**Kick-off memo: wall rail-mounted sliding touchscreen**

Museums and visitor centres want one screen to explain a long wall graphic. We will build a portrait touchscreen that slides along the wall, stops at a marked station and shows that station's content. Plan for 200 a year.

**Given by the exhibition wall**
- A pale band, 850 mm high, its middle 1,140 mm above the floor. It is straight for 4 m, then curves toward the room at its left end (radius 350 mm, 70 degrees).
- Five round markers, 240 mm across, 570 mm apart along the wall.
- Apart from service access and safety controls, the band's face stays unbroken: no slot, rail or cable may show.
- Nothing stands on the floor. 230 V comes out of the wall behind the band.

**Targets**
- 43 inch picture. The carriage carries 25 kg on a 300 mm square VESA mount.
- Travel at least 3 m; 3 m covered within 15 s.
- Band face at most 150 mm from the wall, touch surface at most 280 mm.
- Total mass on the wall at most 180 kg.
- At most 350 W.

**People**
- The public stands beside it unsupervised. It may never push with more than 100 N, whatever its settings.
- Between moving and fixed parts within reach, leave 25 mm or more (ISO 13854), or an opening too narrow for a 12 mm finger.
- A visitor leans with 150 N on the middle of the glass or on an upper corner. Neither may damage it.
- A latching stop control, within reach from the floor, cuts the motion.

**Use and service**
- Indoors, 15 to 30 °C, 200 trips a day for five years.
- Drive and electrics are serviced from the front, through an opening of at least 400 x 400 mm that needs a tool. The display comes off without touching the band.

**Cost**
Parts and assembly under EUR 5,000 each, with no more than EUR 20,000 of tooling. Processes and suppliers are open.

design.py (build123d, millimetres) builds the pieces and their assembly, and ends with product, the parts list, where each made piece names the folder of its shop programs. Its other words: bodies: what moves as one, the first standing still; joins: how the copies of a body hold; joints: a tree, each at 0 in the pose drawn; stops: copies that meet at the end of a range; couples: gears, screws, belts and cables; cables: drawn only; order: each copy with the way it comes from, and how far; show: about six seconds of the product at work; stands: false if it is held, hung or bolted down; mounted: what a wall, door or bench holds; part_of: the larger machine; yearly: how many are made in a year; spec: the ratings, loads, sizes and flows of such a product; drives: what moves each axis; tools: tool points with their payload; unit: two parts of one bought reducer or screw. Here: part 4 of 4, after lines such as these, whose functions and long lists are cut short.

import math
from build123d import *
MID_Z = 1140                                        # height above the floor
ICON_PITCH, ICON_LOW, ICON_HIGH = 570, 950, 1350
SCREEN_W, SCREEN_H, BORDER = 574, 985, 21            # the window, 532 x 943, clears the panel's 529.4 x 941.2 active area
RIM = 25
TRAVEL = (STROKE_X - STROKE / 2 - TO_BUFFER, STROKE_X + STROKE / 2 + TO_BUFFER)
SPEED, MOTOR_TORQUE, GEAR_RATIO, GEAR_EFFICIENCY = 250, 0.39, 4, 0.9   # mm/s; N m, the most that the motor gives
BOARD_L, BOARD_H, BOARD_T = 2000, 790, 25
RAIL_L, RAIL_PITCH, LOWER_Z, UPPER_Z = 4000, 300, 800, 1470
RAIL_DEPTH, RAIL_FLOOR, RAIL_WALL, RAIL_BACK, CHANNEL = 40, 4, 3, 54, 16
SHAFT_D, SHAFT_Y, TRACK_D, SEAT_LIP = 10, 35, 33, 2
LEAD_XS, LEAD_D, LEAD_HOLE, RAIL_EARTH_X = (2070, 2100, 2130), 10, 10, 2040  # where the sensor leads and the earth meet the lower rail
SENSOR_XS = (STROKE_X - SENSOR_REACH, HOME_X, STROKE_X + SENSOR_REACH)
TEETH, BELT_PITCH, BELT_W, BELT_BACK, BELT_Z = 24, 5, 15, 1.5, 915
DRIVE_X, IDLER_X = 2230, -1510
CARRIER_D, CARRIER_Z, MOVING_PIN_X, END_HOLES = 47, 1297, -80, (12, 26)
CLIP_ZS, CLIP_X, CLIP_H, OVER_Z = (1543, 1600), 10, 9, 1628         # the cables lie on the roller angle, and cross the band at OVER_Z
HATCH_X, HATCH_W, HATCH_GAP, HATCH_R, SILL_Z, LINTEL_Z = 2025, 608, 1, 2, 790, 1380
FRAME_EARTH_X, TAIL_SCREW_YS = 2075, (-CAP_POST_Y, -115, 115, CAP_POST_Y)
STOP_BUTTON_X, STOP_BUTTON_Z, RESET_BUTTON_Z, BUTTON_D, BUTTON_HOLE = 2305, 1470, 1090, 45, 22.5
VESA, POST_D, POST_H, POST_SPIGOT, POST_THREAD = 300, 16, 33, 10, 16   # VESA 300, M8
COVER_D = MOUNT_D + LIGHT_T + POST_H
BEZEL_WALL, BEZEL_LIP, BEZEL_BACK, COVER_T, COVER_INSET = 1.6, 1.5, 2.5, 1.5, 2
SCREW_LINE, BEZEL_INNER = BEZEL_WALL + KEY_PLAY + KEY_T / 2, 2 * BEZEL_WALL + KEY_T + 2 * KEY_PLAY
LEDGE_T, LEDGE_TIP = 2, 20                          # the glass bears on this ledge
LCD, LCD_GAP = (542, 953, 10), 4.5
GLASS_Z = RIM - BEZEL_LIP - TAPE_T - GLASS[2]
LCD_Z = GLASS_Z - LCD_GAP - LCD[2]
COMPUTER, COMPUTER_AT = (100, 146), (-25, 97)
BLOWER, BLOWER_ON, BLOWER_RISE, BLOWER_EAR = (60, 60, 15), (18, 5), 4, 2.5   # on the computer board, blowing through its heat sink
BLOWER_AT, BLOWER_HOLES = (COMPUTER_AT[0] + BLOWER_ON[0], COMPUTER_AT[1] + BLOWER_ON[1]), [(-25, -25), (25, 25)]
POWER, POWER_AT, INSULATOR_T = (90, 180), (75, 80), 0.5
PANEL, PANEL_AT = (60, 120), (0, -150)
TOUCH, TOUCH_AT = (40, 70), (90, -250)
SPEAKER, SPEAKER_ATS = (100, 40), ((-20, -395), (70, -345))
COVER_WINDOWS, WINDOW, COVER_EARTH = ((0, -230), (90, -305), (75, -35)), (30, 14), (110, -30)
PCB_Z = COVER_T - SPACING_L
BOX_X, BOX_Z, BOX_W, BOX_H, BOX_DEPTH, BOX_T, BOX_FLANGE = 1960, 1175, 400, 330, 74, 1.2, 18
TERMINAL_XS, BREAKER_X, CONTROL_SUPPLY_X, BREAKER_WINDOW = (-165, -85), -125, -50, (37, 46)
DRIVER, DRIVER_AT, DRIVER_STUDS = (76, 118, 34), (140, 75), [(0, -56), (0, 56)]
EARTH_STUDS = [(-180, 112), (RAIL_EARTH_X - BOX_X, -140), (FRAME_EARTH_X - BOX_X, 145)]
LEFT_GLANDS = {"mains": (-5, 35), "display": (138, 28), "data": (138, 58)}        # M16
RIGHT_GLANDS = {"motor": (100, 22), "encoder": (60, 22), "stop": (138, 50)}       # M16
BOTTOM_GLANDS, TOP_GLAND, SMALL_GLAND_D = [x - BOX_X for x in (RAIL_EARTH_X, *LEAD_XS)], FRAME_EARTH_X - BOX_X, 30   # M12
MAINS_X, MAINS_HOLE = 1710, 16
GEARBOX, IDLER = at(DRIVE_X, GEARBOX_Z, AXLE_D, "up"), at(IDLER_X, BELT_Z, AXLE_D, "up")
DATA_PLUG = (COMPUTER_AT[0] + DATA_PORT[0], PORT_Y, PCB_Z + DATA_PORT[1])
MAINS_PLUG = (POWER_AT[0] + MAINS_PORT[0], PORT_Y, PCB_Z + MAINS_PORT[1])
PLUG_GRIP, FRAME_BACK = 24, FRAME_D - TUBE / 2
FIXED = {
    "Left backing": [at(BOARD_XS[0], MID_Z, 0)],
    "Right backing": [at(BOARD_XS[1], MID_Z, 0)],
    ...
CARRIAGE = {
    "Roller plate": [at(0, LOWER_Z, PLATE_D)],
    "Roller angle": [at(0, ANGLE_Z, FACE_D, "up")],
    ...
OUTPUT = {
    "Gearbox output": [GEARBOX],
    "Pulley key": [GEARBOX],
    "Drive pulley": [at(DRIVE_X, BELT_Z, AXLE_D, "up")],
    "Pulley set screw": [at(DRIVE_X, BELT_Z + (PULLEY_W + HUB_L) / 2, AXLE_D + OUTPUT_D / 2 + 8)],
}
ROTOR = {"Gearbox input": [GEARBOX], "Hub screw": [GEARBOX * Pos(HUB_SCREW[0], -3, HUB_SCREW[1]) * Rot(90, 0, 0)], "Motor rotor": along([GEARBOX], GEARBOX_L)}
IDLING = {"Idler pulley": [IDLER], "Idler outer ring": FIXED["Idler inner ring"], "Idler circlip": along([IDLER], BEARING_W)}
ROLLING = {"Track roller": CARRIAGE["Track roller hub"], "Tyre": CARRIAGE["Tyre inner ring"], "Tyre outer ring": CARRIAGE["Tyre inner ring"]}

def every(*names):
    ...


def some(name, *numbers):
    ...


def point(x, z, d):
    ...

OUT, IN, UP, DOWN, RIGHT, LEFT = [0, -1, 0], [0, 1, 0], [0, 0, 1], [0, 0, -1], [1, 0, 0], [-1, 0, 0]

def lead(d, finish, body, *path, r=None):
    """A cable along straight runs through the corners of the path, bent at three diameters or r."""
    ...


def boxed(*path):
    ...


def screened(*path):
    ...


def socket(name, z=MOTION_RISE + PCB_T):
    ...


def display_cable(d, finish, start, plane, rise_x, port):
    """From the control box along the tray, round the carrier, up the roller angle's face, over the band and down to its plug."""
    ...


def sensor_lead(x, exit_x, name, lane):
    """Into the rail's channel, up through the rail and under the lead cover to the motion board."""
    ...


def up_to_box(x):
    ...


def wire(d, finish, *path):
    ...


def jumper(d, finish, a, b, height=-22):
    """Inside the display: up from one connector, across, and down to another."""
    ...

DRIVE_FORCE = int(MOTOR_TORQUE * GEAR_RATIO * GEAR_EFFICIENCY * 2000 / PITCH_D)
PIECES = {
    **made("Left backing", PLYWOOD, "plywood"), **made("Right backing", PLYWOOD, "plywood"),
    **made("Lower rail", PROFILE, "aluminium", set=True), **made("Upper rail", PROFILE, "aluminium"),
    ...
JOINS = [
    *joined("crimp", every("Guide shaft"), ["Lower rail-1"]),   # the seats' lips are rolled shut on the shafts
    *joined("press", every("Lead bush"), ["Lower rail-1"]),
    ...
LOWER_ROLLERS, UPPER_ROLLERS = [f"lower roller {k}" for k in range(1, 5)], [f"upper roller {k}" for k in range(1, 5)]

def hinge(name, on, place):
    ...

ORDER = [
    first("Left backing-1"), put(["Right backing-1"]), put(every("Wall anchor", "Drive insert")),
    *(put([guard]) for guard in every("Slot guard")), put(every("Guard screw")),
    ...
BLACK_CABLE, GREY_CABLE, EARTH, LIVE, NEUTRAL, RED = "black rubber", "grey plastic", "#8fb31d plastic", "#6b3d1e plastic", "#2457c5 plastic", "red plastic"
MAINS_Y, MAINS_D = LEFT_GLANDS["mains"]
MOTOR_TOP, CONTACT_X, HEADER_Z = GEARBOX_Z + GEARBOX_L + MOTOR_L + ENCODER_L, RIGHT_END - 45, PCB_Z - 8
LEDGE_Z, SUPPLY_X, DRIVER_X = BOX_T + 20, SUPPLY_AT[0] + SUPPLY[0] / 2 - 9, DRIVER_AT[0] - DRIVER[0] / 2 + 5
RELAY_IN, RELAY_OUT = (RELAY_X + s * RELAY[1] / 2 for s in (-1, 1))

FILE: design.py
FIRST, SECOND = TERMINAL_XS
BESIDE_LCD, INSIDE_LEDGE, OVER_LCD = LCD[0] / 2 + 1.2, SCREEN_W / 2 - LEDGE_TIP - 0.6, LCD_Z + LCD[2] + 0.75
TOUCH_TAIL = [(BESIDE_LCD, 3), (BESIDE_LCD, OVER_LCD), (INSIDE_LEDGE, OVER_LCD), (INSIDE_LEDGE, GLASS_Z)]
CABLES = [
    lead(8, BLACK_CABLE, "frame", (MAINS_X, BOX_Z + MAINS_Y, -BOARD_T), (MAINS_X, BOX_Z + MAINS_Y, MAINS_D), *boxed((FIRST, MAINS_Y, MAINS_D), (FIRST, 32, MAINS_D))),
    *(wire(2.5, colour, (FIRST + 10, 88, z), (FIRST + 10, 116, z), (BREAKER_X, 116, z), (BREAKER_X, 101, z)) for colour, z in ((LIVE, 38), (NEUTRAL, 25))),
    *(wire(2.5, colour, (BREAKER_X, 19, z), (BREAKER_X, 4, z), (SECOND - 10, 4, z), (SECOND - 10, 32, z)) for colour, z in ((LIVE, 38), (NEUTRAL, 25))),
    wire(2.5, EARTH, (EARTH_STUDS[0][0], 88, 20), (*EARTH_STUDS[0], 20), (*EARTH_STUDS[0], 8)),
    lead(3.6, EARTH, "frame", (RAIL_EARTH_X, LOWER_Z + RAIL_BACK / 2 + 3.5, LEAD_D), *up_to_box(RAIL_EARTH_X), *boxed((*EARTH_STUDS[1], SMALL_GLAND_D), (*EARTH_STUDS[1], 8))),
    lead(3.6, EARTH, "frame", *((FRAME_EARTH_X, LINTEL_Z, d) for d in (FRAME_BACK - 3.5, SMALL_GLAND_D)), *boxed((*EARTH_STUDS[2], SMALL_GLAND_D), (*EARTH_STUDS[2], 8))),
    wire(2.5, EARTH, (SECOND + 7, 32, 40), (SECOND + 7, -120, 40), (SUPPLY_X, -120, 40), (SUPPLY_X, -120, LEDGE_Z)),
    *(wire(2.5, colour, (SECOND + 3, 88, z), (SECOND + 3, 113, z), (RELAY_IN, 113, z)) for colour, z in ((LIVE, 45), (NEUTRAL, 39))),
    *(wire(2.5, colour, (RELAY_OUT, 62, z), (RELAY_OUT + 9, 62, z), (RELAY_OUT + 9, y, z), (SUPPLY_X, y, z), (SUPPLY_X, y, LEDGE_Z))
      for colour, y, z in ((LIVE, -100, 46), (NEUTRAL, -110, 40))),
    wire(4, BLACK_CABLE, (SECOND + 10, 88, 30), (SECOND + 10, 120, 30), (CONTROL_SUPPLY_X, 120, 30), (CONTROL_SUPPLY_X, 105, 30)),
    *(wire(2.5, colour, (SUPPLY_X, y, LEDGE_Z), (SUPPLY_X, y, z), (SUPPLY_X, v, z), (DRIVER_X, v, z), (DRIVER_X, v, LEDGE_Z))
      for colour, y, v, z in ((RED, -45, 32, 54), (BLACK_CABLE, -58, 24, 60))),
    wire(4, GREY_CABLE, (CONTROL_SUPPLY_X, 15, 34), (CONTROL_SUPPLY_X, -16, 34), (socket("supply")[0], -16, 34), socket("supply", 34), socket("supply")),
    wire(3, GREY_CABLE, (CONTROL_SUPPLY_X, 15, 22), (CONTROL_SUPPLY_X, 2, 22), (RELAY_IN - 11, 2, 22), (RELAY_IN - 11, 62, 32), (RELAY_IN, 62, 32)),
    wire(3, GREY_CABLE, (RELAY_OUT, 62, 30), (RELAY_OUT + 16, 62, 30), (RELAY_OUT + 16, 10, 24), (76, -20, 24), (76, socket("relay")[1], 24), socket("relay", 24), socket("relay")),
    wire(5, GREY_CABLE, socket("driver"), socket("driver", 50), (DRIVER_X + 3, 60, 50), (DRIVER_X + 3, 60, LEDGE_Z)),
    *(lead(d, BLACK_CABLE, "frame", *boxed((DRIVER_AT[0] + DRIVER[0] / 2, y, z)), (DRIVE_X + aside, BOX_Z + y, z), (DRIVE_X + aside, MOTOR_TOP, z))
      for d, aside, (y, z) in ((6, 12, RIGHT_GLANDS["motor"]), (5, -12, RIGHT_GLANDS["encoder"]))),
    lead(5, "yellow plastic", "frame", *boxed((RELAY_OUT, 80, 42), (RELAY_OUT + 16, 80, 42), (RELAY_OUT + 16, *RIGHT_GLANDS["stop"]), (STOP_BUTTON_X - 8 - BOX_X, *RIGHT_GLANDS["stop"])),
         (STOP_BUTTON_X - 8, STOP_BUTTON_Z - 15, 66)),
    lead(4, "yellow plastic", "frame", (STOP_BUTTON_X + 7, STOP_BUTTON_Z - 15, 76), (CONTACT_X - 18, RESET_BUTTON_Z, BUTTON_D), (CONTACT_X, RESET_BUTTON_Z, BUTTON_D)),
    *(sensor_lead(*route) for route in zip(SENSOR_XS, LEAD_XS, ("left limit", "home", "right limit"), (2.5, -1.5, -5.5))),
    display_cable(7, BLACK_CABLE, boxed((SECOND - 5, 88, LEFT_GLANDS["display"][1]), (SECOND - 5, *LEFT_GLANDS["display"])), CARRIER_D - 5, CLIP_X, MAINS_PLUG),
    display_cable(6, "#3b6fc4 plastic", boxed(socket("data"), socket("data", LEFT_GLANDS["data"][1]), (socket("data")[0], *LEFT_GLANDS["data"])), CARRIER_D + 5, -CLIP_X, DATA_PLUG),
    jumper(3, RED, (POWER_AT[0] - 38, POWER_AT[1] + 17, HEADER_Z), (COMPUTER_AT[0] + 43, COMPUTER_AT[1] - 45, HEADER_Z)),
    *(lead(1.6, colour, "carriage", *screened((BLOWER_AT[0] + s, BLOWER_AT[1] - BLOWER[1] / 2, -19), *((BLOWER_AT[0] + s, COMPUTER_AT[1] - 42, z) for z in (-19, HEADER_Z))))
      for colour, s in ((RED, -2), (BLACK_CABLE, 2))),
    jumper(3, RED, (POWER_AT[0], POWER_AT[1] - 81, HEADER_Z), (*COVER_WINDOWS[2], LCD_Z)),
    jumper(2.5, EARTH, (POWER_AT[0] + 38, POWER_AT[1] - 20, HEADER_Z), (*COVER_EARTH, COVER_T - 8)),
    jumper(3, BLACK_CABLE, (COMPUTER_AT[0] + 10, COMPUTER_AT[1] - 60, HEADER_Z), (PANEL_AT[0], PANEL_AT[1] + 45, PCB_Z - 6)),
    jumper(0.5, "white plastic", (PANEL_AT[0], PANEL_AT[1] - 45, PCB_Z - 6), (*COVER_WINDOWS[0], LCD_Z), -16),
    jumper(3, BLACK_CABLE, (COMPUTER_AT[0] + 30, COMPUTER_AT[1] - 60, HEADER_Z), (TOUCH_AT[0], TOUCH_AT[1] + 20, PCB_Z - 6)),
    lead(0.3, "#b8742e plastic", "carriage", *screened((TOUCH_AT[0], TOUCH_AT[1] - 20, PCB_Z - 6), (TOUCH_AT[0], TOUCH_AT[1] - 20, -16), (*COVER_WINDOWS[1], -16),
                                                       (*COVER_WINDOWS[1], 3), *((x, COVER_WINDOWS[1][1], z) for x, z in TOUCH_TAIL))),
    *(lead(1.6, colour, "carriage", *screened((x + s, COMPUTER_AT[1] - 60, HEADER_Z), (x + s, COMPUTER_AT[1] - 60, -21), (x + s, -250, -21),
                                              (u - 20 + s, v + 40, -14), (u - 20 + s, v + SPEAKER[1] / 2, -14)))
      for x, (u, v) in zip((COMPUTER_AT[0] - 30, COMPUTER_AT[0] - 10), SPEAKER_ATS) for colour, s in ((RED, -2), (BLACK_CABLE, 2))),
]

product = {
    "name": "Wall-rail sliding touchscreen",
    "yearly": 200,
    "pieces": PIECES,
    "bodies": {"frame": every(*FIXED), "carriage": every(*CARRIAGE), "drive pulley": every(*OUTPUT), "rotor": every(*ROTOR), "idler": every(*IDLING),
               **{name: [f"Track roller-{k}"] for k, name in enumerate(LOWER_ROLLERS, 1)},
               **{name: [f"Tyre-{k}", f"Tyre outer ring-{k}"] for k, name in enumerate(UPPER_ROLLERS, 1)}},
    "joins": JOINS,
    # travel runs from buffer to buffer; the controller keeps TO_BUFFER short of each
    "joints": [{"name": "travel", "type": "slide", "on": "frame", "moves": "carriage", "at": point(0, LOWER_Z, TRACK_D), "axis": RIGHT, "range": list(TRAVEL)},
               hinge("drive pulley", "frame", GEARBOX), hinge("rotor", "frame", GEARBOX), hinge("idler", "frame", IDLER),
               *(hinge(name, "carriage", place) for name, place in zip(LOWER_ROLLERS + UPPER_ROLLERS, ROLLING["Track roller"] + ROLLING["Tyre"]))],
    "stops": [{"joint": "travel", "at": end, "between": ["Roller plate-1", buffer]} for end, buffer in zip(TRAVEL, every("Buffer"))],
    "couples": [{"follows": "drive pulley", "drive": "travel", "ratio": 360 / (TEETH * BELT_PITCH), "between": ["Drive pulley-1", "Belt clamp-1"], "belt": "Belt-1"},
                {"follows": "idler", "drive": "drive pulley", "between": ["Idler pulley-1", "Drive pulley-1"], "belt": "Belt-1"},
                {"follows": "rotor", "drive": "drive pulley", "ratio": GEAR_RATIO, "between": ["Gearbox input-1", "Gearbox output-1"], "unit": True},
                *({"follows": name, "drive": "travel", "between": [roller, track], "friction": True}
                  for name, roller, track in zip(LOWER_ROLLERS + UPPER_ROLLERS, every("Track roller", "Tyre"), some("Guide shaft", 1, 1, 2, 2) + ["Upper rail-1"] * 4))],
    "drives": [{"joint": "travel", "by": ["Motor-1", "Motor rotor-1"], "rated": DRIVE_FORCE, "peak": DRIVE_FORCE, "speed": SPEED, "brake": False}],
    "tools": [{"on": "Mounting plate-1", "at": point(0, MID_Z, COVER_D), "payload_kg": 25}],
    "cables": CABLES,
    "order": ORDER,
    "show": [{"move": {"travel": -2 * ICON_PITCH}, "seconds": 2}, {"move": {"travel": 2 * ICON_PITCH}, "seconds": 3.5}, {"move": {"travel": 0}, "seconds": 2}],
    "stands": False,
    # the anchors go into plugs in the building's wall
    "mounted": every("Left backing", "Right backing", "Wall anchor"),
    "part_of": "exhibition wall",
    "spec": {"grams": 140000, "volts": 230, "watts": 350, "mates": [["Mounting plate-1", f"VESA {VESA}"], ["Drive bracket-1", "NEMA 23"]],
             "loads": [{"on": "Touch glass-1", "newtons": 150, "way": IN},
                       {"on": "Bezel end-2", "newtons": 150, "way": IN, "at": point(SCREEN_W / 2 - 30, MID_Z + SCREEN_H / 2 - SCREW_LINE, COVER_D + RIM)}]},
}
